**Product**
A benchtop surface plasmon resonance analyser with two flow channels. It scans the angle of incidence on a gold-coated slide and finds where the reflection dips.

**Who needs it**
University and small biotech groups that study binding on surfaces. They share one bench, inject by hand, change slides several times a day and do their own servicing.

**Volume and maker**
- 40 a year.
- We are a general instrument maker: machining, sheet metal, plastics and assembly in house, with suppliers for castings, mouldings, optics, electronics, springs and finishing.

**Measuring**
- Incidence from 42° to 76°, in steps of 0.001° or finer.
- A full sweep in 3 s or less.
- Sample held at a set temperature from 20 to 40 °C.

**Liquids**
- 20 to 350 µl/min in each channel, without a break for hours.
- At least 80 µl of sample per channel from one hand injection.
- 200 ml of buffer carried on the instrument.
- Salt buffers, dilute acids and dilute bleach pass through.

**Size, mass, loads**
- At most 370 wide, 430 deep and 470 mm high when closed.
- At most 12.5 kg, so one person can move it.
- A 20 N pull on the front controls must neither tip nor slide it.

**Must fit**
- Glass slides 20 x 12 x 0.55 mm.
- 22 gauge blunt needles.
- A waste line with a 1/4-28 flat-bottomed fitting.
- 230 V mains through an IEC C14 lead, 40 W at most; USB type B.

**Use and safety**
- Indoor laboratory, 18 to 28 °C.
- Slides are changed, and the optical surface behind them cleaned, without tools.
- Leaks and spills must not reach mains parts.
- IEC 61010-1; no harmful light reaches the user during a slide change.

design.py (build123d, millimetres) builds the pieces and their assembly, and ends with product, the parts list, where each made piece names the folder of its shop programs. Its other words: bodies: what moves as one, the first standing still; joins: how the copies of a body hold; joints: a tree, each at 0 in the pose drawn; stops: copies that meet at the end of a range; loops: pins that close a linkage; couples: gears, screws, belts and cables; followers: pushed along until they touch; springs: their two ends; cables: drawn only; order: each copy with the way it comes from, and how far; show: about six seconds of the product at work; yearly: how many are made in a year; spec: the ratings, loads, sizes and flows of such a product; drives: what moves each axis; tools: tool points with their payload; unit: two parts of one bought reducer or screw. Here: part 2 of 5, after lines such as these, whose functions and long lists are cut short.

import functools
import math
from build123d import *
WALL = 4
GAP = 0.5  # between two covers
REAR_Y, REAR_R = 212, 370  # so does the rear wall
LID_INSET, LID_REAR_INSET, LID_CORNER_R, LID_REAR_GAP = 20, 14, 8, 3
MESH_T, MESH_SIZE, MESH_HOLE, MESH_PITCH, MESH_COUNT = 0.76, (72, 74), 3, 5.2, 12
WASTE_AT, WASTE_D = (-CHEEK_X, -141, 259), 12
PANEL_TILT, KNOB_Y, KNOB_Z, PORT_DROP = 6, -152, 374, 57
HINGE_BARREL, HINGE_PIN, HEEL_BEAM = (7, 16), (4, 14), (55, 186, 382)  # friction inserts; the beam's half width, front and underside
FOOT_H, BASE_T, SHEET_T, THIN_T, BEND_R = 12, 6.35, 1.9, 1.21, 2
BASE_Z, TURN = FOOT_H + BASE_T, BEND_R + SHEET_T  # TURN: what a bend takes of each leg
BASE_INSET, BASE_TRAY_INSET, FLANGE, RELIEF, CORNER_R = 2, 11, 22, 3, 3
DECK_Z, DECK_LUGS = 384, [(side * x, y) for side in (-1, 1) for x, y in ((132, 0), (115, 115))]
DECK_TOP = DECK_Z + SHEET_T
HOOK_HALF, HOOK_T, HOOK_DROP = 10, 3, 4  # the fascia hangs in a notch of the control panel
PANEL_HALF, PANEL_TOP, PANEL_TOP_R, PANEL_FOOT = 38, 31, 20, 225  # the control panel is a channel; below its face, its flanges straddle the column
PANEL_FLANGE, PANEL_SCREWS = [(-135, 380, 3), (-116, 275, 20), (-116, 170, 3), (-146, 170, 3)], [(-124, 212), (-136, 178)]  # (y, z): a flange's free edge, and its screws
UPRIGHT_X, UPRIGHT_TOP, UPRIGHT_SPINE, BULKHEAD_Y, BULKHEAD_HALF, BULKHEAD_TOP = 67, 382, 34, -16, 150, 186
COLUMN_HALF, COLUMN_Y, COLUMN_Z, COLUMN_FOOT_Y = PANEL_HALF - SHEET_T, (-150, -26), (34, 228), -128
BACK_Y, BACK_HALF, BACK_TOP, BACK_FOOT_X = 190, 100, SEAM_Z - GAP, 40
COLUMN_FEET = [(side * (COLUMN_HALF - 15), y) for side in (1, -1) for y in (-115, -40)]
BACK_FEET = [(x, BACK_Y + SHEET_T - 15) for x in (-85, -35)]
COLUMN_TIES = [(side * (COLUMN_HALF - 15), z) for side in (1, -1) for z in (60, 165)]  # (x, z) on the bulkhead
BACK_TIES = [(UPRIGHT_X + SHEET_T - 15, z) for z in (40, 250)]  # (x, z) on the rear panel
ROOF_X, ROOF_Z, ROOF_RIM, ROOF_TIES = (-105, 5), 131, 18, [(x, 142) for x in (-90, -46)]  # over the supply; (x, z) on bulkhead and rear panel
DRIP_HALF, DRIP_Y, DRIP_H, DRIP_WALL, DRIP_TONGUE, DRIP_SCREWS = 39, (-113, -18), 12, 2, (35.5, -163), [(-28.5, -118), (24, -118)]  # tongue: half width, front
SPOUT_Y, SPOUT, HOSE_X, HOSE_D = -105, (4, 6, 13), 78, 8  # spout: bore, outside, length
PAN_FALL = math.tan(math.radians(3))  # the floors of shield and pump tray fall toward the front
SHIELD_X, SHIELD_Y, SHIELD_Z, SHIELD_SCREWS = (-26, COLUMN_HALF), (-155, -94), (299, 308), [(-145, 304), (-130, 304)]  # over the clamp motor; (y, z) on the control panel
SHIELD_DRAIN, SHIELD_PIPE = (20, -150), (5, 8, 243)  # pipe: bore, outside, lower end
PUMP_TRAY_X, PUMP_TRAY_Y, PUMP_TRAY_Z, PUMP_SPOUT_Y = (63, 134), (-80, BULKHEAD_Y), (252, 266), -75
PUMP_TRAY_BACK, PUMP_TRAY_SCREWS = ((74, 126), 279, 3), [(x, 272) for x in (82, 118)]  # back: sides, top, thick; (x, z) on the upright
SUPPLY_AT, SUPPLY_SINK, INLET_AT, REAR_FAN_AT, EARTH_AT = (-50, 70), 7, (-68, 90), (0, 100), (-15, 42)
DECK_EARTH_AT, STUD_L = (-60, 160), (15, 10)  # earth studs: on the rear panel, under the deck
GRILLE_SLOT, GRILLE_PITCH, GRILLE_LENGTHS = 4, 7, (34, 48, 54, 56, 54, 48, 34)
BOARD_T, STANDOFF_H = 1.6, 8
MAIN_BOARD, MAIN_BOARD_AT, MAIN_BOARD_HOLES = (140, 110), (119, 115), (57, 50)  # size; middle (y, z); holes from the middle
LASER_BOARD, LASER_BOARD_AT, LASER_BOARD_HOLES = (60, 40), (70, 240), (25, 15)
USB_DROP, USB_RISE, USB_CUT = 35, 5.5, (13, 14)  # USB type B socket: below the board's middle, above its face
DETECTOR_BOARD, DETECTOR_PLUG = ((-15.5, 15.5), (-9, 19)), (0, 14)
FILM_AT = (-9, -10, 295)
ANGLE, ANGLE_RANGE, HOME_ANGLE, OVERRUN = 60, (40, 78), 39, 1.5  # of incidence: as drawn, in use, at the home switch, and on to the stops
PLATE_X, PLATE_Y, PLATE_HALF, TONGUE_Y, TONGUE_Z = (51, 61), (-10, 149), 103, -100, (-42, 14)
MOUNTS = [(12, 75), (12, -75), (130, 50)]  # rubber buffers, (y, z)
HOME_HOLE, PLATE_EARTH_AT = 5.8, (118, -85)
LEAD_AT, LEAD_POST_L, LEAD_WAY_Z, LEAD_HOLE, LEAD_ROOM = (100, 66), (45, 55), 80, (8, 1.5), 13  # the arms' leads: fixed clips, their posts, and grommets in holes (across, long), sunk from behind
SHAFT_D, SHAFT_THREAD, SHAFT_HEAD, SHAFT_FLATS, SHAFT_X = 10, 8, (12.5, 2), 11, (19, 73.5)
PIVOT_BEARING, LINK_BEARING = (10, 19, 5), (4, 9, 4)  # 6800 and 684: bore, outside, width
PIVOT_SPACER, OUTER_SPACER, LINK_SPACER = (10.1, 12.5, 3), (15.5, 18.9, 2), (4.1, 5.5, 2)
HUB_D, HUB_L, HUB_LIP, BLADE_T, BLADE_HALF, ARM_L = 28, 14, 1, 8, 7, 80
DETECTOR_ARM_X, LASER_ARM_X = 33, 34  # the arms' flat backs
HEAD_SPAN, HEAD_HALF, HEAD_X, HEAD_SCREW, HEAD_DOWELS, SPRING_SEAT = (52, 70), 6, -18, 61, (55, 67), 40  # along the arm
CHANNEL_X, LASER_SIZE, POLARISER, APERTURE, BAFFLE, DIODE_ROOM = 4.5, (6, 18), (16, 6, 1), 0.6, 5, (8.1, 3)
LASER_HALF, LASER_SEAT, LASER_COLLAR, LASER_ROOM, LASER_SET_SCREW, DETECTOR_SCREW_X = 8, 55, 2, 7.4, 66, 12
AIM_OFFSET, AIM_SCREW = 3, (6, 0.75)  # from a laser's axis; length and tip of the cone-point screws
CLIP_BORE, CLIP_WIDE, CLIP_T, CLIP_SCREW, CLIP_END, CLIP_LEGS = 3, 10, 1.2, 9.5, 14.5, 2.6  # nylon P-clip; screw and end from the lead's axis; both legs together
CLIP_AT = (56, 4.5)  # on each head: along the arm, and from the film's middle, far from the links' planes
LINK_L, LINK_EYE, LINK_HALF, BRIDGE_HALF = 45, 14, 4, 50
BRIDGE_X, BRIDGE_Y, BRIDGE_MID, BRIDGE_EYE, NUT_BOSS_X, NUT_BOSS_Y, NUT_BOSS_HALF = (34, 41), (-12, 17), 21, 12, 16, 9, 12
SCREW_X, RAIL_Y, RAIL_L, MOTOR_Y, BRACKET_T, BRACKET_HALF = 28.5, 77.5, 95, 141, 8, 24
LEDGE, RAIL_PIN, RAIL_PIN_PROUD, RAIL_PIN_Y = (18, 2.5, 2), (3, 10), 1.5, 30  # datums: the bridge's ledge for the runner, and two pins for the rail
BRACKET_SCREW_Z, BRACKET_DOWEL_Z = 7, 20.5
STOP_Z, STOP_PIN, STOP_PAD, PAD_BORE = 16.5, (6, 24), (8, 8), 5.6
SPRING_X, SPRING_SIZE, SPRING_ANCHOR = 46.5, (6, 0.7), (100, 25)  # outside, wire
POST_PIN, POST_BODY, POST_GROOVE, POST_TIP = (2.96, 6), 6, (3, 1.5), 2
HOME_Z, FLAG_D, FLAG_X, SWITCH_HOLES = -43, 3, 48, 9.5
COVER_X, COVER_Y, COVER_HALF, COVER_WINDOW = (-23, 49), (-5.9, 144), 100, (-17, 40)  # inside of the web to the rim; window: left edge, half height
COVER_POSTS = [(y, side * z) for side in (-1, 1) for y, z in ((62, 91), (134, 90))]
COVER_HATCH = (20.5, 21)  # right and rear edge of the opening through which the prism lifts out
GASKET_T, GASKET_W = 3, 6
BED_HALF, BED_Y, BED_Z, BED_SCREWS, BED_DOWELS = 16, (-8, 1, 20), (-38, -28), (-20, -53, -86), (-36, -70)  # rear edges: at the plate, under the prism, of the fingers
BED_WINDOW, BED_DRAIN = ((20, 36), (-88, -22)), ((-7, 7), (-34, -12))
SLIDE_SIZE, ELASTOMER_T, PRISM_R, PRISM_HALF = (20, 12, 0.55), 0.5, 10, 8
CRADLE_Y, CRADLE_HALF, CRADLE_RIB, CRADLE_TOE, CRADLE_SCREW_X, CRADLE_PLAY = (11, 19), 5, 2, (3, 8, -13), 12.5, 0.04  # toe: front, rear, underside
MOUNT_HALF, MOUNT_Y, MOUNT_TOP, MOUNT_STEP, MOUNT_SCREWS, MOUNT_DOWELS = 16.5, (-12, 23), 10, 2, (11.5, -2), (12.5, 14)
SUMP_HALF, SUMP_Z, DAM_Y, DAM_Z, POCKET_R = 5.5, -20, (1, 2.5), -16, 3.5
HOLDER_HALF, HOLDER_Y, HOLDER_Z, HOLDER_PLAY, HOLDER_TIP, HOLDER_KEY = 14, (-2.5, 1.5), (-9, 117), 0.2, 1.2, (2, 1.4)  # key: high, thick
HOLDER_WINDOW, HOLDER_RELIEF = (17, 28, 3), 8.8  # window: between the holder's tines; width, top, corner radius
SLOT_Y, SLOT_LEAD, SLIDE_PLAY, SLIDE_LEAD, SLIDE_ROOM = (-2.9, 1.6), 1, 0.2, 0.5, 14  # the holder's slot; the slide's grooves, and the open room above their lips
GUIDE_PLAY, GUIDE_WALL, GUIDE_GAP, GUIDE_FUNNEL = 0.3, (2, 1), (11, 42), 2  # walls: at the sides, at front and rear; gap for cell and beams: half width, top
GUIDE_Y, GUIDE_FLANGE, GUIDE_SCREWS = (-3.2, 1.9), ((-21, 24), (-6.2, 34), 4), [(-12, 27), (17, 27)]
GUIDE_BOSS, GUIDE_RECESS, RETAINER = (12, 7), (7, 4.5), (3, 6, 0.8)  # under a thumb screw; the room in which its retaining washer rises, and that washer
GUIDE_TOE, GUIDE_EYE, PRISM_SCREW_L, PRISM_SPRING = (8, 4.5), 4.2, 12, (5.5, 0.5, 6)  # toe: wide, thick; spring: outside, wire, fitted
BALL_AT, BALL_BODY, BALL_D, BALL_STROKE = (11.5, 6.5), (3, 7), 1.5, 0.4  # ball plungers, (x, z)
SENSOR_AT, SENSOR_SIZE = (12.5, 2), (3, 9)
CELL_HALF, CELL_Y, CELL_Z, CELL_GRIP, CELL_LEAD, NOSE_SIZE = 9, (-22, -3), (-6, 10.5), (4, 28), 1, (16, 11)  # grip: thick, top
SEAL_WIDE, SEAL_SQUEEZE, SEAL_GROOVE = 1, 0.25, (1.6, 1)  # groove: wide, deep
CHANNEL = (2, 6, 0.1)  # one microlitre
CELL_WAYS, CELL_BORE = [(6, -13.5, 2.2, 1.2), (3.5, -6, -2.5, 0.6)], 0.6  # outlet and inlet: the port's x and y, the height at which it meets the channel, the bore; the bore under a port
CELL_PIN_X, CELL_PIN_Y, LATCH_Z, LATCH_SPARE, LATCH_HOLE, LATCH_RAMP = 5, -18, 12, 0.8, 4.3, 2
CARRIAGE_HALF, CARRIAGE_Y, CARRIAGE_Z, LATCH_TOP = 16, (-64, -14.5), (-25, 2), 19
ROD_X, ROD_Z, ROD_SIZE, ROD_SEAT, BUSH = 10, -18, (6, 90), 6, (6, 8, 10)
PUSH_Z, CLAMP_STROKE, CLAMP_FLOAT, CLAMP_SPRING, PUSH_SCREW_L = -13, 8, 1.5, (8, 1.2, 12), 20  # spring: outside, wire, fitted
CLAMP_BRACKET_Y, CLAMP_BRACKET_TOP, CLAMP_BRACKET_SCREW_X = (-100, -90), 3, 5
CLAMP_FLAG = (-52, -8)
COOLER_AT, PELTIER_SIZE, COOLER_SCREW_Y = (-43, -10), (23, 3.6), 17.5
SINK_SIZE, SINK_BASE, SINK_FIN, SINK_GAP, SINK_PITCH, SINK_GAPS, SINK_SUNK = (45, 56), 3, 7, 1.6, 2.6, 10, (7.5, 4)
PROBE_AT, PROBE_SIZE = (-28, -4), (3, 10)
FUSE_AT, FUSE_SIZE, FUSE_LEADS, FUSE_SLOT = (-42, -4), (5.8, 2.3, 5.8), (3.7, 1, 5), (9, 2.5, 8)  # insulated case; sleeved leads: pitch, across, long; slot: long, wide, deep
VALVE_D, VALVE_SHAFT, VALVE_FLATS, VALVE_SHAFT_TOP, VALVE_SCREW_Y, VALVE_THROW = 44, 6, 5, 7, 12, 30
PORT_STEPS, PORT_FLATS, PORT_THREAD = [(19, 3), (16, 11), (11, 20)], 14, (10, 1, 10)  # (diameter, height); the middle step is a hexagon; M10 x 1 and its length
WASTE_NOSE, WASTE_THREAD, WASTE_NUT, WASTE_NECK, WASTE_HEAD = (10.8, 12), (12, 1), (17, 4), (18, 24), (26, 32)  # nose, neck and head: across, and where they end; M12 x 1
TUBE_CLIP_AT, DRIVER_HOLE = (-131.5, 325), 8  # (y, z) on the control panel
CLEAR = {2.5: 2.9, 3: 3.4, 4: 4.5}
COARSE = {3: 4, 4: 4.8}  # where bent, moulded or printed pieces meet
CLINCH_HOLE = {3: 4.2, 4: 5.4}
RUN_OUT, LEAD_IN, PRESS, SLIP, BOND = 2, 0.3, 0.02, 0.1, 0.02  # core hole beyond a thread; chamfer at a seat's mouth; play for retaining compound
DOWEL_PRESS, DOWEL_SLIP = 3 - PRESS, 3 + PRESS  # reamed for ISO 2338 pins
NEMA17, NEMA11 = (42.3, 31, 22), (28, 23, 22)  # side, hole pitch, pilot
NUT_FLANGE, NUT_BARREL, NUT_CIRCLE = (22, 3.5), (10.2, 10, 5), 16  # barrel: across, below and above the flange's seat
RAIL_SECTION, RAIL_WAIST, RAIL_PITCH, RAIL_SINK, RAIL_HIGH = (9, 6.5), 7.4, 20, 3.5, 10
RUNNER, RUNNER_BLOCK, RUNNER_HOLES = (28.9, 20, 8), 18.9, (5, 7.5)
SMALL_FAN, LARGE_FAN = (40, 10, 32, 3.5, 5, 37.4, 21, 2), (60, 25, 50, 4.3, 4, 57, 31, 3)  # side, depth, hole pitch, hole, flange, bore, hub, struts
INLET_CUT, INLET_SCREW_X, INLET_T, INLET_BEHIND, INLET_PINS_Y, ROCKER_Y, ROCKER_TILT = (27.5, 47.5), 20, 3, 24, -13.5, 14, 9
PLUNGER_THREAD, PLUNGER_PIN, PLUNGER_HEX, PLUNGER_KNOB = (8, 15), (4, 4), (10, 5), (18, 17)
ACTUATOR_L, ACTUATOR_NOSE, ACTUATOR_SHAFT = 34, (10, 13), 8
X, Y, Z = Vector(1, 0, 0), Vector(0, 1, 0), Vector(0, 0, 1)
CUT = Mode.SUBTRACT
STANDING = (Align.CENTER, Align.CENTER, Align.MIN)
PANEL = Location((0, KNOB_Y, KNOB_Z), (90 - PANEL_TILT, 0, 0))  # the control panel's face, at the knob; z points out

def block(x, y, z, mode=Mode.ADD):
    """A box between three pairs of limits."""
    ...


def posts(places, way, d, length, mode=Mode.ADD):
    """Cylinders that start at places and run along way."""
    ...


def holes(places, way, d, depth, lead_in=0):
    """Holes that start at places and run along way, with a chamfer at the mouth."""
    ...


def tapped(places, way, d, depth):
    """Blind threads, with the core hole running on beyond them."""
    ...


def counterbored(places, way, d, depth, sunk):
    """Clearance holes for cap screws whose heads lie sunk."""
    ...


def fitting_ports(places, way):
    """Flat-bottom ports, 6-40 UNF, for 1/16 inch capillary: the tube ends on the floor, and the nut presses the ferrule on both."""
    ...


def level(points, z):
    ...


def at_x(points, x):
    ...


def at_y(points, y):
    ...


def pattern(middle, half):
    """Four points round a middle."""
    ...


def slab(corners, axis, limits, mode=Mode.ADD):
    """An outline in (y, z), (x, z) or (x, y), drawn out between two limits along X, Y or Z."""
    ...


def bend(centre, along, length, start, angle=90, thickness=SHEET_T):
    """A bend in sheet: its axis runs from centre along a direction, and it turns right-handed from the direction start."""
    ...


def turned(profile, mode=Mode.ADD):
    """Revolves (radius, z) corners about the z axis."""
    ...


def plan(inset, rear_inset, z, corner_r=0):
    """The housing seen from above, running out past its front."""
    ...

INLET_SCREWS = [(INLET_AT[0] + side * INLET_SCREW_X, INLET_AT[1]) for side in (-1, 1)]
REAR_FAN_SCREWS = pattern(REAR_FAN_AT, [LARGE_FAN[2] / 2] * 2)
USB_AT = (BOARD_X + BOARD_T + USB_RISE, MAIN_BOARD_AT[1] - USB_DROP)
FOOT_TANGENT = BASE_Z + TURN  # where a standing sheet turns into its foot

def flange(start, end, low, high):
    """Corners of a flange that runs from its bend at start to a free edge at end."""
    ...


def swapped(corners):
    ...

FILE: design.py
def make_drip_tray():
    """Lies under cell, drip shield and waste outlet; a hose on its spout leads leaks out into the right tray."""
    floor, top, (front, rear), (tongue, tip) = COLUMN_Z[1], COLUMN_Z[1] + DRIP_H, DRIP_Y, DRIP_TONGUE
    spout = (DRIP_HALF - DRIP_WALL, SPOUT_Y, floor + DRIP_WALL + SPOUT[0] / 2)
    with BuildPart() as tray:
        for inset, mode in ((0, Mode.ADD), (DRIP_WALL, CUT)):
            half = [(tongue - inset, tip + inset, WALL - inset), (tongue - inset, front + inset), (DRIP_HALF - inset, front + WALL + inset), (DRIP_HALF - inset, rear - inset, WALL - inset)]
            slab(half + [(-x, *more) for x, *more in reversed(half)], Z, (floor + inset, top), mode)  # the tongue lies between the control panel's flanges
        posts(level(DRIP_SCREWS, floor), Z, 11, DRIP_H - 1)
        holes(level(DRIP_SCREWS, floor), Z, COARSE[4], DRIP_H)
        posts([spout], X, SPOUT[1], DRIP_WALL + SPOUT[2])
        holes([spout], X, SPOUT[0], DRIP_WALL + SPOUT[2])
    return tray.part


def pan(x, y, z, inset):
    """A pan's outside, or with inset the room in it."""
    (left, right), (front, rear), r = (x[0] + inset, x[1] - inset), (y[0] + inset, y[1] - inset), WALL - inset
    with BuildPart() as body:
        slab([(left, front, r), (right, front, r), (right, rear, r), (left, rear, r)], Z, (z[0] - 1, z[1]))
        split(bisect_by=Plane((0, y[0], z[0] + inset), z_dir=(0, -PAN_FALL, 1)))
    return body.part


def make_drip_shield():
    """Catches what weeps from valve and needle port, and leads it past the clamp motor into the drip tray."""
    bore, outside, end = SHIELD_PIPE
    screws = at_x(SHIELD_SCREWS, SHIELD_X[1])
    with BuildPart() as shield:
        add(pan(SHIELD_X, SHIELD_Y, SHIELD_Z, 0))
        add(pan(SHIELD_X, SHIELD_Y, SHIELD_Z, DRIP_WALL), mode=CUT)
        posts(screws, -X, 11, 10)
        holes(screws, -X, 5, 8.5)
        posts([(*SHIELD_DRAIN, end)], Z, outside, SHIELD_Z[0] + 1 - end)
        holes([(*SHIELD_DRAIN, end)], Z, bore, SHIELD_Z[1] - end)
    return shield.part


def make_pump_tray():
    """Lies under the pump's tubes and their joints, and roofs the harness's grommet; a hose on its spout leads leaks out into the right tray."""
    (left, right), top, thick = PUMP_TRAY_BACK
    spout = (HOSE_X, PUMP_SPOUT_Y, PUMP_TRAY_Z[0] - SPOUT[2])
    with BuildPart() as tray:
        add(pan(PUMP_TRAY_X, PUMP_TRAY_Y, PUMP_TRAY_Z, 0))
        add(pan(PUMP_TRAY_X, PUMP_TRAY_Y, PUMP_TRAY_Z, DRIP_WALL), mode=CUT)
        slab(swapped(flange(PUMP_TRAY_Z[0] + WALL, top, left, right)), Y, (BULKHEAD_Y - thick, BULKHEAD_Y))
        holes(at_y(PUMP_TRAY_SCREWS, BULKHEAD_Y), -Y, COARSE[4], thick)
        posts([spout], Z, SPOUT[1], SPOUT[2] + 1)
        holes([spout], Z, SPOUT[0], SPOUT[2] + WALL)
    return tray.part


def column_wall():
    """The column's right wall, with its foot and its flange on the bulkhead."""
    x, front, rear, top, low = COLUMN_HALF - TURN, COLUMN_Y[0] + TURN, BULKHEAD_Y - TURN, COLUMN_Z[1] - TURN, FOOT_TANGENT + RELIEF
    tie_top = BULKHEAD_TOP - RELIEF
    with BuildPart() as wall:
        slab([(front, COLUMN_Z[0]), (COLUMN_FOOT_Y - 8, COLUMN_Z[0]), (COLUMN_FOOT_Y, FOOT_TANGENT), (rear - RELIEF, FOOT_TANGENT), (rear, low), (rear, tie_top),
              (COLUMN_Y[1], BULKHEAD_TOP + RELIEF), (COLUMN_Y[1], top), (front + RELIEF, top), (front, top - RELIEF)], X, (COLUMN_HALF - SHEET_T, COLUMN_HALF))
        bend((x, COLUMN_FOOT_Y, FOOT_TANGENT), Y, rear - RELIEF - COLUMN_FOOT_Y, X)
        slab(flange(x, COLUMN_HALF - FLANGE, COLUMN_FOOT_Y, rear - RELIEF), Z, (BASE_Z, BASE_Z + SHEET_T))
        bend((x, rear, low), Z, tie_top - low, X)
        slab(flange(x, COLUMN_HALF - FLANGE, low, tie_top), Y, (BULKHEAD_Y - SHEET_T, BULKHEAD_Y))
        holes(level(COLUMN_FEET[:2], BASE_Z), Z, CLINCH_HOLE[4], SHEET_T)
        holes(at_y(COLUMN_TIES[:2], BULKHEAD_Y), -Y, CLINCH_HOLE[4], SHEET_T)
        holes(at_x(PANEL_SCREWS, COLUMN_HALF), -X, CLINCH_HOLE[4], SHEET_T)
    return wall.part


def make_column_frame():
    """Stands inside the column; carries the drip tray and the control panel's right flange."""
    x, left, front, top = COLUMN_HALF - TURN, GAP - COLUMN_HALF, COLUMN_Y[0] + TURN, COLUMN_Z[1] - TURN
    with BuildPart() as frame:
        add(column_wall())
        bend((x, front, COLUMN_Z[0]), Z, top - RELIEF - COLUMN_Z[0], -Y)
        slab(flange(x, left, COLUMN_Z[0], top - RELIEF), Y, (COLUMN_Y[0], COLUMN_Y[0] + SHEET_T))
        bend((x, front + RELIEF, top), Y, COLUMN_Y[1] - front - RELIEF, Z)
        slab(flange(x, left, front + RELIEF, COLUMN_Y[1]), Z, (COLUMN_Z[1] - SHEET_T, COLUMN_Z[1]))
        holes(level(DRIP_SCREWS, COLUMN_Z[1]), -Z, CLINCH_HOLE[4], SHEET_T)
    return frame.part


def make_column_side():
    """Carries the control panel's left flange."""
    with BuildPart() as side:
        add(mirror(column_wall(), Plane.YZ, mode=Mode.PRIVATE))
    return side.part


def make_rear_panel():
    notch = FOOT_TANGENT + RELIEF
    with BuildPart() as panel:
        slab([(-BACK_HALF, FOOT_TANGENT), (BACK_FOOT_X, FOOT_TANGENT), (BACK_FOOT_X, notch, 1), (BACK_FOOT_X + RELIEF, notch, 1), (BACK_FOOT_X + RELIEF, BASE_Z + GAP, 1),
              (BACK_HALF, BASE_Z + GAP, CORNER_R), (BACK_HALF, BACK_TOP, CORNER_R), (-BACK_HALF, BACK_TOP, CORNER_R)], Y, (BACK_Y, BACK_Y + SHEET_T))
        bend((-BACK_HALF, BACK_Y - BEND_R, FOOT_TANGENT), X, BACK_HALF + BACK_FOOT_X, -Z)
        slab(swapped(flange(BACK_Y - BEND_R, BACK_Y + SHEET_T - FLANGE, -BACK_HALF, BACK_FOOT_X)), Z, (BASE_Z, BASE_Z + SHEET_T))
        with BuildSketch(Plane.XZ.offset(-BACK_Y)):
            with Locations(INLET_AT):
                RectangleRounded(*INLET_CUT, 2)  # IEC 60320 C14 inlet with switch
            with Locations(USB_AT):
                RectangleRounded(*USB_CUT, 1)  # USB type B socket
            for k, length in enumerate(GRILLE_LENGTHS):
                with Locations((REAR_FAN_AT[0], REAR_FAN_AT[1] + GRILLE_PITCH * (k - len(GRILLE_LENGTHS) // 2))):
                    SlotOverall(length, GRILLE_SLOT)
        extrude(amount=-SHEET_T, mode=CUT)
        holes(at_y(INLET_SCREWS, BACK_Y), Y, CLINCH_HOLE[3], SHEET_T)
        holes(at_y(REAR_FAN_SCREWS, BACK_Y), Y, CLEAR[4], SHEET_T)
        holes(at_y([EARTH_AT], BACK_Y), Y, 4, SHEET_T)
        holes(at_y(BACK_TIES + ROOF_TIES, BACK_Y), Y, COARSE[4], SHEET_T)
        holes(level(BACK_FEET, BASE_Z), Z, COARSE[4], SHEET_T)
    return panel.part


def from_knob(points):
    """(y, z) of the product, measured along and out of the control panel's face."""
    return [(*tuple(Plane(PANEL).to_local_coords(Vector(0, y, z)))[1:], *radius) for y, z, *radius in points]


def make_control_panel():
    """Its flanges carry a pull on the knob or on the fascia down to both walls of the column."""
    half, edge = PANEL_HALF - TURN, from_knob(PANEL_FLANGE)
    low, high = (PANEL_FOOT - KNOB_Z) / math.cos(math.radians(PANEL_TILT)), edge[0][0]
    clip_screw = from_knob([(TUBE_CLIP_AT[0] - CLIP_SCREW, TUBE_CLIP_AT[1])])
    with BuildPart() as panel:
        slab([(-half, low), (half, low), (half, PANEL_TOP, PANEL_TOP_R), (-half, PANEL_TOP, PANEL_TOP_R)], Z, (-SHEET_T, 0))
        for side, start in ((1, Z), (-1, -X)):
            bend((side * half, low, -TURN), Y, high - low, start)
            slab([(low, -TURN), (high, -TURN), *edge], X, (side * COLUMN_HALF, side * PANEL_HALF))
        holes([(0, 0, 0)], -Z, VALVE_SHAFT + 1, SHEET_T)
        block((-HOOK_HALF - LEAD_IN, HOOK_HALF + LEAD_IN), (PANEL_TOP - HOOK_T, PANEL_TOP), (-SHEET_T, 0), CUT)  # for the fascia's hook
        holes([(0, side * VALVE_SCREW_Y, 0) for side in (-1, 1)], -Z, CLEAR[3], SHEET_T)
        holes([(0, -PORT_DROP, 0)], -Z, PORT_THREAD[0] + 0.3, SHEET_T)
        for side, points, d in ((1, from_knob(PANEL_SCREWS + SHIELD_SCREWS), COARSE[4]), (1, clip_screw, DRIVER_HOLE), (-1, from_knob(PANEL_SCREWS), COARSE[4]),
                                (-1, clip_screw, CLINCH_HOLE[4]), (-1, from_knob([WASTE_AT[1:]]), WASTE_THREAD[0] + 0.3)):
            holes(at_x(points, side * COLUMN_HALF), side * X, d, SHEET_T)
    return panel.part


def make_deck():
    """Closes the electrics off while the lid is open."""
    left, right = FILM_AT[0] + COVER_X[0] - 5, FILM_AT[0] + PLATE_X[1] + 2
    rear, front = FILM_AT[1] + PLATE_Y[1] + 2, BULKHEAD_Y - 1
    with BuildPart() as deck:
        extrude(plan(LID_INSET + 3 * GAP, LID_REAR_INSET + 3 * GAP, DECK_Z, LID_CORNER_R), SHEET_T)
        slab([(-200, -200), (-200, front), (left, front, CORNER_R), (left, rear, 2), (right, rear, 2), (right, front, CORNER_R), (200, front), (200, -200)], Z, (DECK_Z, DECK_TOP), CUT)
        slab(swapped(flange(REAR_Y, HEEL_BEAM[1] - 1, -HEEL_BEAM[0] - 2, HEEL_BEAM[0] + 2)), Z, (DECK_Z, DECK_TOP), CUT)
        holes(level(DECK_LUGS, DECK_Z), Z, COARSE[4], SHEET_T)
        holes(level([DECK_EARTH_AT], DECK_Z), Z, 4, SHEET_T)
    return deck.part


def make_vent_mesh():
    with BuildPart() as mesh:
        with BuildSketch():
            RectangleRounded(*MESH_SIZE, CORNER_R)
            with GridLocations(MESH_PITCH, MESH_PITCH, MESH_COUNT, MESH_COUNT):
                Rectangle(MESH_HOLE, MESH_HOLE, mode=CUT)
        extrude(amount=MESH_T)
    return mesh.part


def circuit_board(x, y, screws):
    with BuildPart() as board:
        slab([(x[0], y[0], 2), (x[1], y[0], 2), (x[1], y[1], 2), (x[0], y[1], 2)], Z, (0, BOARD_T))
        holes(level(screws, 0), Z, 3.2, BOARD_T)
    return board.part


def make_main_board():
    return circuit_board(*[(-side / 2, side / 2) for side in MAIN_BOARD], pattern((0, 0), MAIN_BOARD_HOLES))


def make_laser_board():
    return circuit_board(*[(-side / 2, side / 2) for side in LASER_BOARD], pattern((0, 0), LASER_BOARD_HOLES))


def make_detector_board():
    return circuit_board(*DETECTOR_BOARD, [(-DETECTOR_SCREW_X, 0), (DETECTOR_SCREW_X, 0)])


# ---- Goniometer
def on_arm(radius, angle=ANGLE):
    """(y, z) of a point along the upper arm."""
    return radius * math.cos(math.radians(angle)), radius * math.sin(math.radians(angle))


def bridge_y(angle):
    """Where the links put the bridge at an angle of incidence."""
    y, z = on_arm(ARM_L, angle)
    return y + math.sqrt(LINK_L ** 2 - (z - BRIDGE_HALF) ** 2)


ANGLE_STOPS = (ANGLE_RANGE[0] - OVERRUN, ANGLE_RANGE[1] + OVERRUN)
STOPS = [(bridge_y(ANGLE_STOPS[1]) + BRIDGE_Y[0] - STOP_PAD[0] / 2, STOP_Z), (bridge_y(ANGLE_STOPS[0]) + BRIDGE_Y[1] + STOP_PAD[0] / 2, STOP_Z)]
ANCHORS = [(SPRING_ANCHOR[0], side * SPRING_ANCHOR[1]) for side in (-1, 1)]
SPRING_L = math.dist(on_arm(SPRING_SEAT), SPRING_ANCHOR) - POST_GROOVE[0]
RAIL_HOLES = [(RAIL_Y + RAIL_PITCH * k, 0) for k in range(-2, 3)]
RAIL_PINS = [(RAIL_Y + side * RAIL_PIN_Y, (RAIL_SECTION[0] + RAIL_PIN[0]) / 2) for side in (-1, 1)]
SWITCHES = [(bridge_y(HOME_ANGLE), HOME_Z), CLAMP_FLAG, (CLAMP_FLAG[0] - CLAMP_STROKE + CLAMP_FLOAT, CLAMP_FLAG[1])]  # home, closed, open
SWITCH_SCREWS = [(y, z + side * SWITCH_HOLES) for y, z in SWITCHES for side in (-1, 1)]
BRACKET_SCREWS, BRACKET_DOWELS = ([(MOTOR_Y - BRACKET_T / 2, side * z) for side in (-1, 1)] for z in (BRACKET_SCREW_Z, BRACKET_DOWEL_Z))
BED_TIES, BED_PINS = ([(y, sum(BED_Z) / 2) for y in row] for row in (BED_SCREWS, BED_DOWELS))
MOTOR_SCREWS = pattern((SCREW_X, 0), [NEMA17[1] / 2] * 2)
NUT_SCREWS = [(SCREW_X + u * NUT_CIRCLE / 2, v * NUT_CIRCLE / 2) for u, v in ((1, 0), (0, 1), (-1, 0), (0, -1))]
HOME_LEAD_HOLE = (SWITCHES[0][0] + 12, HOME_Z)
LEAD_POSTS = [(LEAD_AT[0] + CLIP_SCREW, side * LEAD_AT[1]) for side in (-1, 1)]
LEAD_WAYS = [(LEAD_AT[0], side * LEAD_WAY_Z) for side in (-1, 1)]

def make_optical_plate():
    front, back = PLATE_X
    thick = back - front
    with BuildPart() as plate:
        slab([(PLATE_Y[0], -PLATE_HALF, 6), (PLATE_Y[1], -PLATE_HALF, 6), (PLATE_Y[1], PLATE_HALF, 6), (PLATE_Y[0], PLATE_HALF, 6), (PLATE_Y[0], TONGUE_Z[1], 8),
              (TONGUE_Y, TONGUE_Z[1], 4), (TONGUE_Y, TONGUE_Z[0], 4), (PLATE_Y[0], TONGUE_Z[0], 8)], X, PLATE_X)
        holes([(front, 0, 0)], X, SHAFT_D, thick, LEAD_IN)
        holes(at_x(LEAD_WAYS, back), -X, LEAD_HOLE[0], thick)
        holes(at_x(LEAD_WAYS, back), -X, LEAD_ROOM, thick - LEAD_HOLE[1])
        for face, way in ((front, X), (back, -X)):  # for the home switch's lead, chamfered at both ends
            holes(at_x([HOME_LEAD_HOLE], face), way, HOME_HOLE, thick, GAP)
        holes(at_x(RAIL_HOLES + SWITCH_SCREWS, front), X, 3, thick)  # M3
        holes(at_x(MOUNTS + COVER_POSTS + LEAD_POSTS + [PLATE_EARTH_AT], front), X, 4, thick)  # M4; the earth's seat is masked from the anodising
        holes(at_x(STOPS, front), X, STOP_PIN[0] - PRESS, thick, LEAD_IN)
        holes(at_x(ANCHORS + BRACKET_DOWELS + BED_PINS + RAIL_PINS, front), X, DOWEL_PRESS, thick, LEAD_IN)
        counterbored(at_x(BRACKET_SCREWS + BED_TIES, back), -X, 4, thick, 4.4)
    return plate.part


def make_pivot_shaft():
    """Fixed; its nut draws the bearings' inner rings and their spacers against the plate."""
    seat, end, r, thread = PLATE_X[1] - SHAFT_X[0] - 3, SHAFT_X[1] - SHAFT_X[0], SHAFT_D / 2, SHAFT_THREAD / 2
    with BuildPart() as shaft:
        turned([(0, -SHAFT_HEAD[1]), (SHAFT_HEAD[0] / 2, -SHAFT_HEAD[1]), (SHAFT_HEAD[0] / 2, 0), (r - 0.3, 0), (r - 0.3, 1.3), (r, 1.3), (r, seat - 0.5), (r - 0.5, seat),
                (thread - 0.9, seat), (thread - 0.9, seat + 2.5), (thread, seat + 2.5), (thread, end - 1), (thread - 1, end), (0, end)])
        for side in (-1, 1):  # for a spanner, against the lock nut
            block((-SHAFT_D, SHAFT_D), (side * SHAFT_FLATS / 2, side * SHAFT_D), (-SHAFT_HEAD[1], 0), CUT)
    return shaft.part


def ring(bore, outside, length):
    with BuildPart() as spacer:
        Cylinder(outside / 2, length, align=STANDING)
        Cylinder(bore / 2, length, align=STANDING, mode=CUT)
    return spacer.part


def make_pivot_spacer():
    return ring(*PIVOT_SPACER)


def make_outer_spacer():
    return ring(*OUTER_SPACER)


def make_link_spacer():
    return ring(*LINK_SPACER)


def make_arm():
    """Laser and detector arm are the same piece, back to back."""
    with BuildPart() as arm:
        with BuildSketch() as blade:
            Circle(HUB_D / 2)
            with Locations((ARM_L / 2, 0)):
                SlotCenterToCenter(ARM_L, 2 * BLADE_HALF)
            fillet([v for v in blade.vertices() if 0 < v.X < HUB_D / 2], 8)
        extrude(amount=BLADE_T)
        Cylinder(HUB_D / 2, HUB_L, align=STANDING)
        holes([(0, 0, HUB_L)], -Z, PIVOT_BEARING[1] + BOND, HUB_L - HUB_LIP, LEAD_IN)  # the first bearing is bonded; the second floats on the wave washer
        holes([(0, 0, 0)], Z, PIVOT_BEARING[1] - 3, HUB_LIP)
        holes([(HEAD_SCREW, 0, 0)], Z, CLEAR[4], BLADE_T)
        holes([(u, 0, BLADE_T) for u in (*HEAD_DOWELS, SPRING_SEAT)], -Z, DOWEL_PRESS, BLADE_T, LEAD_IN)
        holes([(ARM_L, 0, 0)], Z, 3, BLADE_T)  # M3
    return arm.part


def head_seat(z, way):
    """The end of a head; two dowels point it at the prism's centre."""
    tapped([(HEAD_SCREW, 0, z)], way, 4, 8)
    holes([(u, 0, z) for u in HEAD_DOWELS], way, DOWEL_SLIP, 7, LEAD_IN)


def aiming_screws(side, y):
    """A laser's tail lies in the V of two cone points, against which a third screw locks it."""
    return [(LASER_SET_SCREW, side * y, side * CHANNEL_X + u * AIM_OFFSET) for u in (-1, 1)]


def make_laser_head():
    """Each laser pivots in a short collar and is aimed at its channel. Focused short of the prism, its beam is parallel in the plane of the scan, and its spot is 0.7 by 2.5 at most."""
    bores = [(HEAD_SPAN[1], 0, side * CHANNEL_X) for side in (-1, 1)]
    with BuildPart() as head:
        block(HEAD_SPAN, (-LASER_HALF, LASER_HALF), (HEAD_X, LASER_ARM_X))
        holes(bores, -X, LASER_ROOM, HEAD_SPAN[1] - LASER_SEAT - LASER_COLLAR)
        holes(bores, -X, LASER_SIZE[0] + SLIP, HEAD_SPAN[1] - LASER_SEAT)
        holes(bores, -X, APERTURE, HEAD_SPAN[1] - HEAD_SPAN[0])
        with BuildSketch(Plane.YZ.offset(HEAD_SPAN[0])):  # keys the polariser, whose axis lies along its short side, in the plane of incidence
            SlotCenterToCenter(POLARISER[0], POLARISER[1] + SLIP, rotation=90)
        extrude(amount=POLARISER[2], mode=CUT)
        for side in (-1, 1):
            tapped(aiming_screws(side, LASER_HALF), -side * Y, 3, LASER_HALF - 1)
            holes([(LASER_SET_SCREW, -side * LASER_HALF, side * CHANNEL_X)], side * Y, 3, LASER_HALF)  # M3
        tapped([(CLIP_AT[0], LASER_HALF, CLIP_AT[1] + CLIP_SCREW)], -Y, 4, 8)
        head_seat(LASER_ARM_X, -Z)
    return head.part


def make_detector_head():
    bores = [(HEAD_SPAN[1], 0, side * CHANNEL_X) for side in (-1, 1)]
    with BuildPart() as head:
        block(HEAD_SPAN, (-HEAD_HALF, HEAD_HALF), (BLADE_T - DETECTOR_ARM_X, -HEAD_X))
        holes(bores, -X, *DIODE_ROOM)
        holes(bores, -X, BAFFLE, HEAD_SPAN[1] - HEAD_SPAN[0])
        tapped([(HEAD_SPAN[1], 0, side * DETECTOR_SCREW_X) for side in (-1, 1)], -X, 3, 6)
        tapped([(CLIP_AT[0], HEAD_HALF, CLIP_AT[1] + CLIP_SCREW)], -Y, 4, 8)
        head_seat(BLADE_T - DETECTOR_ARM_X, Z)
    return head.part


def make_link():
    eyes, thick = [(0, 0), (LINK_L, 0)], LINK_BEARING[2] + HUB_LIP
    with BuildPart() as link:
        with BuildSketch() as sketch:
            with Locations(*eyes):
                Circle(LINK_EYE / 2)
            Rectangle(LINK_L, 2 * LINK_HALF, align=(Align.MIN, Align.CENTER))
            fillet([v for v in sketch.vertices() if abs(abs(v.Y) - LINK_HALF) < 0.01], 5)
        extrude(amount=thick)
        holes(level(eyes, thick), -Z, LINK_BEARING[1] + BOND, LINK_BEARING[2], LEAD_IN)
        holes(level(eyes, 0), Z, LINK_BEARING[1] - 1.5, HUB_LIP)
    return link.part


def make_bridge():
    """Rides on the rail and pushes both links."""
    eye, tip, pad_x = BRIDGE_EYE / 2, BRIDGE_HALF + BRIDGE_EYE / 2, DETECTOR_ARM_X - BLADE_T
    half = [(BRIDGE_Y[0], BRIDGE_MID, 6), (-eye, tip, 5), (eye, tip, 5), (BRIDGE_Y[1], BRIDGE_MID, 6)]
    with BuildPart() as bridge:
        slab(half + [(y, -z, r) for y, z, r in reversed(half)], X, BRIDGE_X)
        slab([(BRIDGE_X[0], -NUT_BOSS_HALF), (NUT_BOSS_X, -NUT_BOSS_HALF), (NUT_BOSS_X, NUT_BOSS_HALF), (BRIDGE_X[0], NUT_BOSS_HALF)], Y, (NUT_BOSS_Y, BRIDGE_Y[1]))
        posts([(pad_x, 0, BRIDGE_HALF)], X, BRIDGE_EYE - 2, BRIDGE_X[0] - pad_x)
        block((BRIDGE_X[1], BRIDGE_X[1] + LEDGE[2]), (-LEDGE[0] / 2, LEDGE[0] / 2), (RUNNER[1] / 2, RUNNER[1] / 2 + LEDGE[1]))  # squares it on the runner's datum side
        tapped([(pad_x, 0, BRIDGE_HALF), (BRIDGE_X[0], 0, -BRIDGE_HALF)], X, 3, 9)
        counterbored(at_x(pattern((0, 0), RUNNER_HOLES), BRIDGE_X[0]), X, 3, BRIDGE_X[1] - BRIDGE_X[0], 3.5)
        holes([(BRIDGE_X[0], 0, HOME_Z)], X, DOWEL_PRESS, BRIDGE_X[1] - BRIDGE_X[0])
        holes([(SCREW_X, BRIDGE_Y[1], 0)], -Y, NUT_BARREL[0] + SLIP, BRIDGE_Y[1] - NUT_BOSS_Y, LEAD_IN)
        tapped(at_y(NUT_SCREWS, BRIDGE_Y[1]), -Y, 3, BRIDGE_Y[1] - NUT_BOSS_Y)
    return bridge.part


def make_motor_bracket():
    """Takes a NEMA 17 face."""
    front = MOTOR_Y - BRACKET_T
    with BuildPart() as bracket:
        block((2 * SCREW_X - PLATE_X[0], PLATE_X[0]), (front, MOTOR_Y), (-BRACKET_HALF, BRACKET_HALF))
        holes([(SCREW_X, front, 0)], Y, NEMA17[2] + SLIP, BRACKET_T, LEAD_IN)
        counterbored(at_y(MOTOR_SCREWS, front), Y, 3, BRACKET_T, 3.5)
        tapped(at_x(BRACKET_SCREWS, PLATE_X[0]), -X, 4, 8)
        holes(at_x(BRACKET_DOWELS, PLATE_X[0]), -X, DOWEL_SLIP, 6, LEAD_IN)
    return bracket.part


def spring_post(reach):
    """Bonded in by its pin; the spring's hook lies in the groove."""
    pin, body, root, half = POST_PIN[0] / 2, POST_BODY / 2, POST_GROOVE[0] / 2, POST_GROOVE[1] / 2
    with BuildPart() as post:
        turned([(0, -POST_PIN[1]), (pin - LEAD_IN, -POST_PIN[1]), (pin, LEAD_IN - POST_PIN[1]), (pin, 0), (body, 0), (body, reach - half), (root, reach - half),
                (root, reach + half), (body, reach + half), (body, reach + POST_TIP), (0, reach + POST_TIP)])
    return post.part


def make_short_spring_post():
    return spring_post(PLATE_X[0] - SPRING_X)


def make_long_spring_post():
    return spring_post(SPRING_X - DETECTOR_ARM_X)


def make_arm_spring():
    return ring(SPRING_SIZE[0] - 2 * SPRING_SIZE[1], SPRING_SIZE[0], SPRING_L)


def make_optical_cover():
    """A tray that keeps light and dust out of the goniometer."""
    turn, (web, rim), (front, rear) = BEND_R + THIN_T, COVER_X, COVER_Y
    x, y0, y1, z1, cut = web + BEND_R, front + turn, rear - turn, COVER_HALF - turn, RELIEF / 2
    side_z = COVER_HALF - THIN_T - GAP

    def wall(low, high, wide_low, wide_high):
        return [(x, low), (x + RELIEF, wide_low), (rim, wide_low), (rim, wide_high), (x + RELIEF, wide_high), (x, high)]
    with BuildPart() as cover:
        slab([(y0, cut - z1), (y0 + cut, -z1), (y1 - cut, -z1), (y1, cut - z1), (y1, z1 - cut), (y1 - cut, z1), (y0 + cut, z1), (y0, z1 - cut)], X, (web - THIN_T, web))
        for y, start, face in ((y0, -X, (front, front + THIN_T)), (y1, Y, (rear - THIN_T, rear))):
            bend((x, y, cut - z1), Z, 2 * (z1 - cut), start, thickness=THIN_T)
            slab(wall(cut - z1, z1 - cut, -side_z, side_z), Y, face)
        for side, start in ((1, -X), (-1, -Z)):
            bend((x, y0 + cut, side * z1), Y, y1 - y0 - 2 * cut, start, thickness=THIN_T)
            slab(wall(y0 + cut, y1 - cut, front, rear), Z, (side * (COVER_HALF - THIN_T), side * COVER_HALF))
        slab(flange(rim, COVER_WINDOW[0], -COVER_WINDOW[1], COVER_WINDOW[1]), Y, (front, front + THIN_T), CUT)
        slab(flange(rim, SCREW_X - BRACKET_HALF, -BRACKET_HALF, BRACKET_HALF), Y, (rear - THIN_T, rear), CUT)
        slab([(COVER_WINDOW[0], front), (COVER_WINDOW[0], COVER_HATCH[1], 1), (*COVER_HATCH, 1), (COVER_HATCH[0], front)], Z, (COVER_HALF - THIN_T, COVER_HALF), CUT)
        holes(level(GUIDE_SCREWS, COVER_HALF), -Z, CLINCH_HOLE[3], THIN_T)
        holes(at_x(COVER_POSTS, web), -X, CLEAR[4], THIN_T)
    return cover.part


def make_cover_gasket():
    """Foam under the cover's rim; one for the upper half, one for the lower."""
    half_length, half = (COVER_Y[1] - COVER_Y[0] - THIN_T) / 2, GASKET_W / 2
    top, end = COVER_HALF - THIN_T / 2, COVER_WINDOW[1] + 1
    with BuildPart() as gasket:
        slab([(-half_length - half, end), (-half_length - half, top + half, half), (half_length + half, top + half, half), (half_length + half, end),
              (half_length - half, end), (half_length - half, top - half, 1), (half - half_length, top - half, 1), (half - half_length, end)], Z, (0, GASKET_T))
    return gasket.part


# ---- Prism, flow cell and clamp
PRISM_Y = SLIDE_SIZE[2] + ELASTOMER_T
MOUNT_TIES, MOUNT_PINS = ([(side * x, y) for side in (-1, 1)] for x, y in (MOUNT_SCREWS, MOUNT_DOWELS))
CLAMP_TIES = [(side * CLAMP_BRACKET_SCREW_X, sum(CLAMP_BRACKET_Y) / 2) for side in (-1, 1)]
RODS = [(side * ROD_X, ROD_Z) for side in (-1, 1)]
CELL_PINS = [(side * CELL_PIN_X, CELL_PIN_Y) for side in (-1, 1)]
CELL_PORTS = [(side * x, *way) for side in (-1, 1) for x, *way in CELL_WAYS]
CRADLE_SCREWS = [(side * CRADLE_SCREW_X, sum(CRADLE_Y) / 2) for side in (-1, 1)]
PRISM_WAY, KEY_FOOT = PRISM_HALF + HOLDER_PLAY, MOUNT_TOP + 1  # half the room between the mount's cheeks; where the holder's key and guide end
ACTUATOR_SCREWS = pattern((0, PUSH_Z), [NEMA11[1] / 2] * 2)
COOLER_SCREWS = [(COOLER_AT[0] + side * COOLER_SCREW_Y, COOLER_AT[1]) for side in (-1, 1)]
PUSH_Y = CARRIAGE_Y[0] - CLAMP_SPRING[2]  # the end of the actuator's shaft
LATCH_Y = CELL_Y[0] - PLUNGER_THREAD[1] - LATCH_SPARE
BALLS = [(side * BALL_AT[0], BALL_AT[1]) for side in (-1, 1)]
SINK_H = SINK_BASE + SINK_FIN
SINK_FAN_SCREWS = pattern((0, 0), [SMALL_FAN[2] / 2] * 2)
SINK_PROBE = (COOLER_SCREW_Y, SINK_SIZE[1] / 2, SINK_H / 2)


def make_cell_bed():
    """The laser's beams pass between its two fingers."""
    thick, (at_plate, crotch, tip) = BED_Z[1] - BED_Z[0], BED_Y
    with BuildPart() as bed:
        slab([(-BED_HALF, TONGUE_Y), (PLATE_X[0], TONGUE_Y), (PLATE_X[0], at_plate), (BED_HALF, at_plate, 4), (BED_HALF, tip), (PRISM_WAY, tip), (PRISM_WAY, crotch, 4),
              (-PRISM_WAY, crotch, 4), (-PRISM_WAY, tip), (-BED_HALF, tip)], Z, BED_Z)
        for (left, right), (front, rear) in (BED_WINDOW, BED_DRAIN):  # the leads go down through one, spilt liquid through the other
            slab([(left, front, 5), (right, front, 5), (right, rear, 5), (left, rear, 5)], Z, BED_Z, CUT)
        counterbored(level(MOUNT_TIES + CLAMP_TIES, BED_Z[0]), Z, 3, thick, 3.4)
        holes(level(MOUNT_PINS, BED_Z[0]), Z, DOWEL_PRESS, thick, LEAD_IN)
        tapped(at_x(BED_TIES, PLATE_X[0]), -X, 4, 8)
        holes(at_x(BED_PINS, PLATE_X[0]), -X, DOWEL_SLIP, 6, LEAD_IN)
    return bed.part


def make_prism_mount():
    """Seats the prism holder in a cross groove and the slide holder in a slot; two ball plungers hold the slide off the elastomer until the cell presses it on."""
    def pocket(half, floor):
        return [(-half, MOUNT_TOP), (-half, floor, POCKET_R), (half, floor, POCKET_R), (half, MOUNT_TOP)]
    x, (front, rear) = (-MOUNT_HALF, MOUNT_HALF), (CRADLE_Y[0] - CRADLE_PLAY, CRADLE_Y[1])
    with BuildPart() as mount:
        block(x, MOUNT_Y, (BED_Z[1], MOUNT_TOP))
        with BuildSketch(Plane.XY.offset(HOLDER_Z[0])):
            with Locations((0, sum(SLOT_Y) / 2)):
                SlotOverall(2 * (HOLDER_HALF + HOLDER_PLAY), SLOT_Y[1] - SLOT_Y[0])
        extrude(amount=MOUNT_TOP - HOLDER_Z[0], mode=CUT)
        chamfer(mount.faces().sort_by(Axis.Z)[-1].inner_wires()[0].edges(), SLOT_LEAD)
        slab([(front - SLOT_LEAD, MOUNT_TOP), (front, MOUNT_TOP - SLOT_LEAD), (front, -CRADLE_HALF), (rear, -CRADLE_HALF), (rear, MOUNT_STEP - SLOT_LEAD), (rear + SLOT_LEAD, MOUNT_STEP),
              (MOUNT_Y[1], MOUNT_STEP), (MOUNT_Y[1], MOUNT_TOP)], X, x, CUT)
        slab([(side * (PRISM_WAY + SLOT_LEAD - drop), MOUNT_TOP - drop) for side, drop in ((-1, 0), (-1, SLOT_LEAD), (1, SLOT_LEAD), (1, 0))], Y, (0, front), CUT)  # leads the prism holder in
        block((-PRISM_WAY, PRISM_WAY), (DAM_Y[1], MOUNT_Y[1]), (BED_Z[1], MOUNT_TOP), CUT)
        slab(pocket(PRISM_WAY, DAM_Z), Y, (0, DAM_Y[1]), CUT)
        slab(pocket(SUMP_HALF, SUMP_Z), Y, (MOUNT_Y[0], DAM_Y[0]), CUT)  # drains the slot forward, away from the prism
        block((-CELL_HALF - GAP, CELL_HALF + GAP), (MOUNT_Y[0], 0), (CELL_Z[0] - GAP, MOUNT_TOP), CUT)
        holes(at_y(RODS, MOUNT_Y[0]), Y, ROD_SIZE[0] + PRESS, ROD_SEAT + GAP, LEAD_IN)
        holes(at_y([SENSOR_AT], MOUNT_Y[0]), Y, SENSOR_SIZE[0] + SLIP, -MOUNT_Y[0])
        holes(at_y(BALLS, front), -Y, BALL_BODY[0], front)  # M3
        tapped(level(MOUNT_TIES, BED_Z[1]), Z, 3, 7)
        holes(level(MOUNT_PINS, BED_Z[1]), Z, DOWEL_SLIP, 6, LEAD_IN)
    return mount.part


def make_prism_holder():
    """Its round seat puts the prism's centre on the pivot, takes the clamp's force and keeps the mount's warmth off it.
    The prism is bonded in between parallel jaws, on its flat and on the holder's back. The holder hangs under the guide, and lifts out with it for cleaning."""
    rear, (toe, heel, sole) = CRADLE_Y[1], CRADLE_TOE
    with BuildPart() as holder:
        slab([(toe, sole), (heel, sole), (rear, -CRADLE_HALF), (rear, CRADLE_HALF), (toe, CRADLE_HALF)], X, (-PRISM_HALF, PRISM_HALF))
        holes([(-PRISM_HALF, 0, 0)], X, 2 * (PRISM_R + BOND), 2 * PRISM_HALF)
        block((CRADLE_RIB - PRISM_HALF, PRISM_HALF - CRADLE_RIB), (toe, rear), (sole, -CRADLE_HALF), CUT)  # the beams pass between the ribs
        block((-MOUNT_HALF, MOUNT_HALF), CRADLE_Y, (-CRADLE_HALF, CRADLE_HALF))
        holes(level(CRADLE_SCREWS, CRADLE_HALF), -Z, 3, 2 * CRADLE_HALF)  # M3
    return holder.part


def make_holder_guide():
    """Leads the slide holder from a funnel on the cover down to the mount's slot; only its right rail has a groove for the holder's key.
    Its toes slide on two shoulder screws in the prism holder: so the mount's groove locates its foot, and two springs press the prism holder home.
    With the arms at home and its captive thumb screws undone, it lifts out and brings the prism with it."""
    half, (front, rear), (side, skin), ((left, right), flange_y, thick) = HOLDER_HALF + GUIDE_PLAY, GUIDE_Y, GUIDE_WALL, GUIDE_FLANGE
    top, key, middle = COVER_HALF + thick, HOLDER_KEY[1] / 2 + GUIDE_PLAY, (front + rear) / 2
    with BuildPart(mode=Mode.PRIVATE) as way:
        for z, grow in ((MOUNT_TOP, 0), (COVER_HALF, 0), (top, GUIDE_FUNNEL)):
            with BuildSketch(Plane.XY.offset(z)):
                with Locations((0, middle)):
                    SlotOverall(2 * (half + grow), rear - front + 2 * grow)
        loft(ruled=True)
        slab([(middle - key, MOUNT_TOP), (middle + key, MOUNT_TOP), (middle + key, COVER_HALF), (middle + key + 1, top), (middle - key - 1, top), (middle - key, COVER_HALF)], X, (0, half + HOLDER_KEY[0]))
    with BuildPart() as guide:
        block((-half - side, half + HOLDER_KEY[0] + side), (front - skin, rear + skin), (KEY_FOOT, COVER_HALF))
        slab(swapped(flange(*flange_y, left, right)), Z, (COVER_HALF, top))
        add(way.part, mode=CUT)
        slab(swapped(flange(MOUNT_TOP, GUIDE_GAP[1], -GUIDE_GAP[0], GUIDE_GAP[0])), Y, (front - skin, rear + skin), CUT)
        for x, y in CRADLE_SCREWS:
            block((math.copysign(GUIDE_GAP[0], x), math.copysign(half + side, x)), (rear + skin, y), (KEY_FOOT, KEY_FOOT + GUIDE_TOE[1]))
        posts(level(CRADLE_SCREWS, KEY_FOOT), Z, *GUIDE_TOE)
        with BuildSketch(Plane.XY.offset(KEY_FOOT)):  # an eye and a slot
            with Locations(CRADLE_SCREWS[0]):
                Circle(GUIDE_EYE / 2)
            with Locations(CRADLE_SCREWS[1]):
                SlotOverall(GUIDE_EYE + 2 * GUIDE_PLAY, GUIDE_EYE)
        extrude(amount=GUIDE_TOE[1], mode=CUT)
        posts(level(GUIDE_SCREWS, COVER_HALF), Z, *GUIDE_BOSS)
        holes(level(GUIDE_SCREWS, COVER_HALF), Z, CLEAR[3], GUIDE_BOSS[1])
        holes(level(GUIDE_SCREWS, COVER_HALF), Z, *GUIDE_RECESS)
    return guide.part


def make_prism_spring():
    return ring(PRISM_SPRING[0] - 2 * PRISM_SPRING[1], PRISM_SPRING[0], PRISM_SPRING[2])


def make_slide_holder():
    """A fork. The 20 x 12 sensor slide is laid in from behind and slid down behind two lips; a fingertip between the tines pushes it up again. The holder is lowered by its grip."""
    middle, grip = sum(HOLDER_Y) / 2, COVER_HALF + GUIDE_FLANGE[2] + 3
    half, (front, rear), high = SLIDE_SIZE[0] / 2 + SLIDE_PLAY, (-SLIDE_PLAY, SLIDE_SIZE[2]), SLIDE_SIZE[1] / 2
    (wide, top, r), foot, room = HOLDER_WINDOW, HOLDER_Z[0] - 1, high + SLIDE_ROOM
    with BuildPart() as holder:
        with BuildSketch(Plane.XY.offset(HOLDER_Z[0])):
            with Locations((0, middle)):
                SlotOverall(2 * HOLDER_HALF, HOLDER_Y[1] - HOLDER_Y[0])
        extrude(amount=HOLDER_Z[1] - HOLDER_Z[0])
        chamfer(holder.edges().group_by(Axis.Z)[0], HOLDER_TIP)
        posts([(2 - HOLDER_HALF, middle + side * 1.5, z) for side in (-1, 1) for z in range(grip, HOLDER_Z[1], 3)], X, 2, 2 * HOLDER_HALF - 4)
        block((HOLDER_HALF - 1, HOLDER_HALF + HOLDER_KEY[0]), (middle - HOLDER_KEY[1] / 2, middle + HOLDER_KEY[1] / 2), (KEY_FOOT, HOLDER_Z[1]))  # stops a reversed holder at the funnel
        slab([(front, -high), (rear, -high), (rear, high - SLIDE_LEAD), (rear + SLIDE_LEAD, high), (HOLDER_Y[1], high), (HOLDER_Y[1], room), (front, room)], X, (-half, half), CUT)  # only the slide's short margins touch the holder
        block((-HOLDER_RELIEF, HOLDER_RELIEF), (SLIDE_SIZE[2] - SLIP, HOLDER_Y[1]), (HOLDER_Z[0], PRISM_R + 1), CUT)  # passes the prism
        slab([(-wide / 2, foot), (-wide / 2, top, r), (wide / 2, top, r), (wide / 2, foot)], Y, HOLDER_Y, CUT)  # for cell, prism and fingertips; drops fall through
    return holder.part


def seal_plan(wide):
    """Two rings round the channels, and a web between them."""
    with BuildSketch(mode=Mode.PRIVATE) as rings:
        Rectangle(2 * CHANNEL_X, wide)
        with GridLocations(2 * CHANNEL_X, 0, 2, 1):
            SlotOverall(CHANNEL[1] + 2 * wide, CHANNEL[0] + 2 * wide, rotation=90)
            SlotOverall(CHANNEL[1], CHANNEL[0], rotation=90, mode=CUT)
    return Plane.XZ * rings.face()


def cell_bore(x, y, z):
    """From a channel's end to the bore under a port: its mouth, its way and its length."""
    mouth = Vector(math.copysign(CHANNEL_X, x), 0, z)
    run = Vector(x, y, z) - mouth
    return mouth, run.normalized(), run.length + GAP


def cell_block():
    """Titanium bears acids and bleach, and brings the carriage's temperature to the liquid and the slide. The nose lands on the slide, and so fixes the channels' height."""
    front, rear = CELL_Y
    with BuildPart() as cell:
        slab([(front, CELL_Z[0]), (rear, CELL_Z[0]), (rear, CELL_Z[1]), (front + CELL_GRIP[0], CELL_Z[1]), (front + CELL_GRIP[0], CELL_GRIP[1]), (front, CELL_GRIP[1])], X, (-CELL_HALF, CELL_HALF))
        chamfer(cell.edges().group_by(Axis.Z)[0].sort_by(Axis.Y)[:3], CELL_LEAD)
        with BuildSketch(Plane.XZ):
            RectangleRounded(*NOSE_SIZE, 1)
        extrude(amount=-rear)
        extrude(seal_plan(SEAL_GROOVE[0]), SEAL_GROOVE[1], dir=-Y, mode=CUT)
        with BuildSketch(Plane.XZ):
            with GridLocations(2 * CHANNEL_X, 0, 2, 1):
                SlotOverall(CHANNEL[1], CHANNEL[0], rotation=90)
        extrude(amount=CHANNEL[2], mode=CUT)
        fitting_ports([(x, y, CELL_Z[1]) for x, y, *_ in CELL_PORTS], -Z)
        holes(level(CELL_PINS, CELL_Z[0]), Z, 3 + SLIP, 8, CELL_LEAD)
        holes([(0, front, LATCH_Z)], Y, LATCH_HOLE, CELL_GRIP[0] - GAP, LEAD_IN)
    return cell.part


def make_flow_cell():
    """Each channel is fed at its foot and drained at its crown, so that air leaves with the flow; the two bores slant apart to pass each other."""
    with BuildPart() as cell:
        add(cell_block())
        for x, y, z, bore in CELL_PORTS:
            holes([(x, y, CELL_Z[1])], -Z, CELL_BORE, CELL_Z[1] - z)
            mouth, way, length = cell_bore(x, y, z)
            holes([mouth - way * GAP], way, bore, length + GAP)
    return cell.part


def make_cell_seal():
    """Vulcanised into the cell's primed groove; the slide squeezes it by a fifth, and it bulges outward."""
    with BuildPart() as seal:
        extrude(Pos(0, SEAL_SQUEEZE, 0) * seal_plan(SEAL_WIDE), SEAL_GROOVE[1] + SEAL_SQUEEZE, dir=-Y)
    return seal.part


def make_cell_carriage():
    """Carries the cell toward the slide, and is the block that the cooler holds at temperature."""
    x, length = (-CARRIAGE_HALF, CARRIAGE_HALF), CARRIAGE_Y[1] - CARRIAGE_Y[0]
    with BuildPart() as carriage:
        block(x, CARRIAGE_Y, CARRIAGE_Z)
        block(x, (CELL_Y[0], CARRIAGE_Y[1]), (CELL_Z[0], CARRIAGE_Z[1]), CUT)
        block((-CELL_HALF, CELL_HALF), (LATCH_Y, CELL_Y[0]), (CARRIAGE_Z[1], LATCH_TOP))
        chamfer(carriage.edges().group_by(Axis.Z)[-1].sort_by(Axis.Y)[-1], LATCH_RAMP)
        holes(at_y(RODS, CARRIAGE_Y[1]), -Y, BUSH[1], length, LEAD_IN)
        holes([(0, CARRIAGE_Y[1], PUSH_Z)], -Y, 4.2, length)
        holes([(0, CARRIAGE_Y[1], PUSH_Z)], -Y, 7.5, CARRIAGE_Y[1] - PUSH_Y - PUSH_SCREW_L + CLAMP_FLOAT)
        holes([(0, CELL_Y[0], LATCH_Z)], -Y, PLUNGER_THREAD[0], CELL_Y[0] - LATCH_Y)  # M8 x 1
        holes(level(CELL_PINS, CELL_Z[0]), -Z, DOWEL_PRESS, 5.5)
        tapped(at_x(COOLER_SCREWS, -CARRIAGE_HALF), X, 3, 7.5)
        holes(at_x([CLAMP_FLAG], CARRIAGE_HALF), -X, DOWEL_PRESS, 8.5, LEAD_IN)
        holes(at_x([PROBE_AT], CARRIAGE_HALF), -X, PROBE_SIZE[0] + SLIP, PROBE_SIZE[1])
        with BuildSketch(Plane.YZ.offset(CARRIAGE_HALF)):
            with Locations(FUSE_AT):
                SlotOverall(*FUSE_SLOT[:2])
        extrude(amount=-FUSE_SLOT[2], mode=CUT)
    return carriage.part


def make_clamp_bracket():
    """Takes a NEMA 11 face and the rods' front ends."""
    face, thick = CLAMP_BRACKET_Y[0], CLAMP_BRACKET_Y[1] - CLAMP_BRACKET_Y[0]
    with BuildPart() as bracket:
        block((-BED_HALF, BED_HALF), CLAMP_BRACKET_Y, (BED_Z[1], CLAMP_BRACKET_TOP))
        holes([(0, face, PUSH_Z)], Y, NEMA11[2] + SLIP, 2.2, LEAD_IN)
        holes([(0, face, PUSH_Z)], Y, ACTUATOR_NOSE[0] + 1, thick)
        counterbored(at_y(ACTUATOR_SCREWS, CLAMP_BRACKET_Y[1]), -Y, 2.5, thick, GAP)
        holes(at_y(RODS, CLAMP_BRACKET_Y[1]), -Y, ROD_SIZE[0] - PRESS, ROD_SEAT + GAP, LEAD_IN)
        tapped(level(CLAMP_TIES, BED_Z[1]), Z, 3, 7)
    return bracket.part


def make_clamp_spring():
    return ring(CLAMP_SPRING[0] - 2 * CLAMP_SPRING[1], CLAMP_SPRING[0], CLAMP_SPRING[2])

def make_heat_sink():
    """All the fan's air goes through its channels, and leaves upward and downward, past the optics."""
    screws = [(side * COOLER_SCREW_Y, 0, SINK_H) for side in (-1, 1)]
    with BuildPart() as sink:
        Box(*SINK_SIZE, SINK_H, align=STANDING)
        with BuildSketch(Plane.XY.offset(SINK_BASE)):
            with GridLocations(SINK_PITCH, 0, SINK_GAPS, 1):
                Rectangle(SINK_GAP, SINK_SIZE[1])
        extrude(amount=SINK_FIN, mode=CUT)
        holes(screws, -Z, CLEAR[3], SINK_H)
        holes(screws, -Z, *SINK_SUNK)
        holes(level(SINK_FAN_SCREWS, 0), Z, 3, SINK_H)  # M3
        holes([SINK_PROBE], -Y, PROBE_SIZE[0] + SLIP, PROBE_SIZE[1] - 2)
    return sink.part
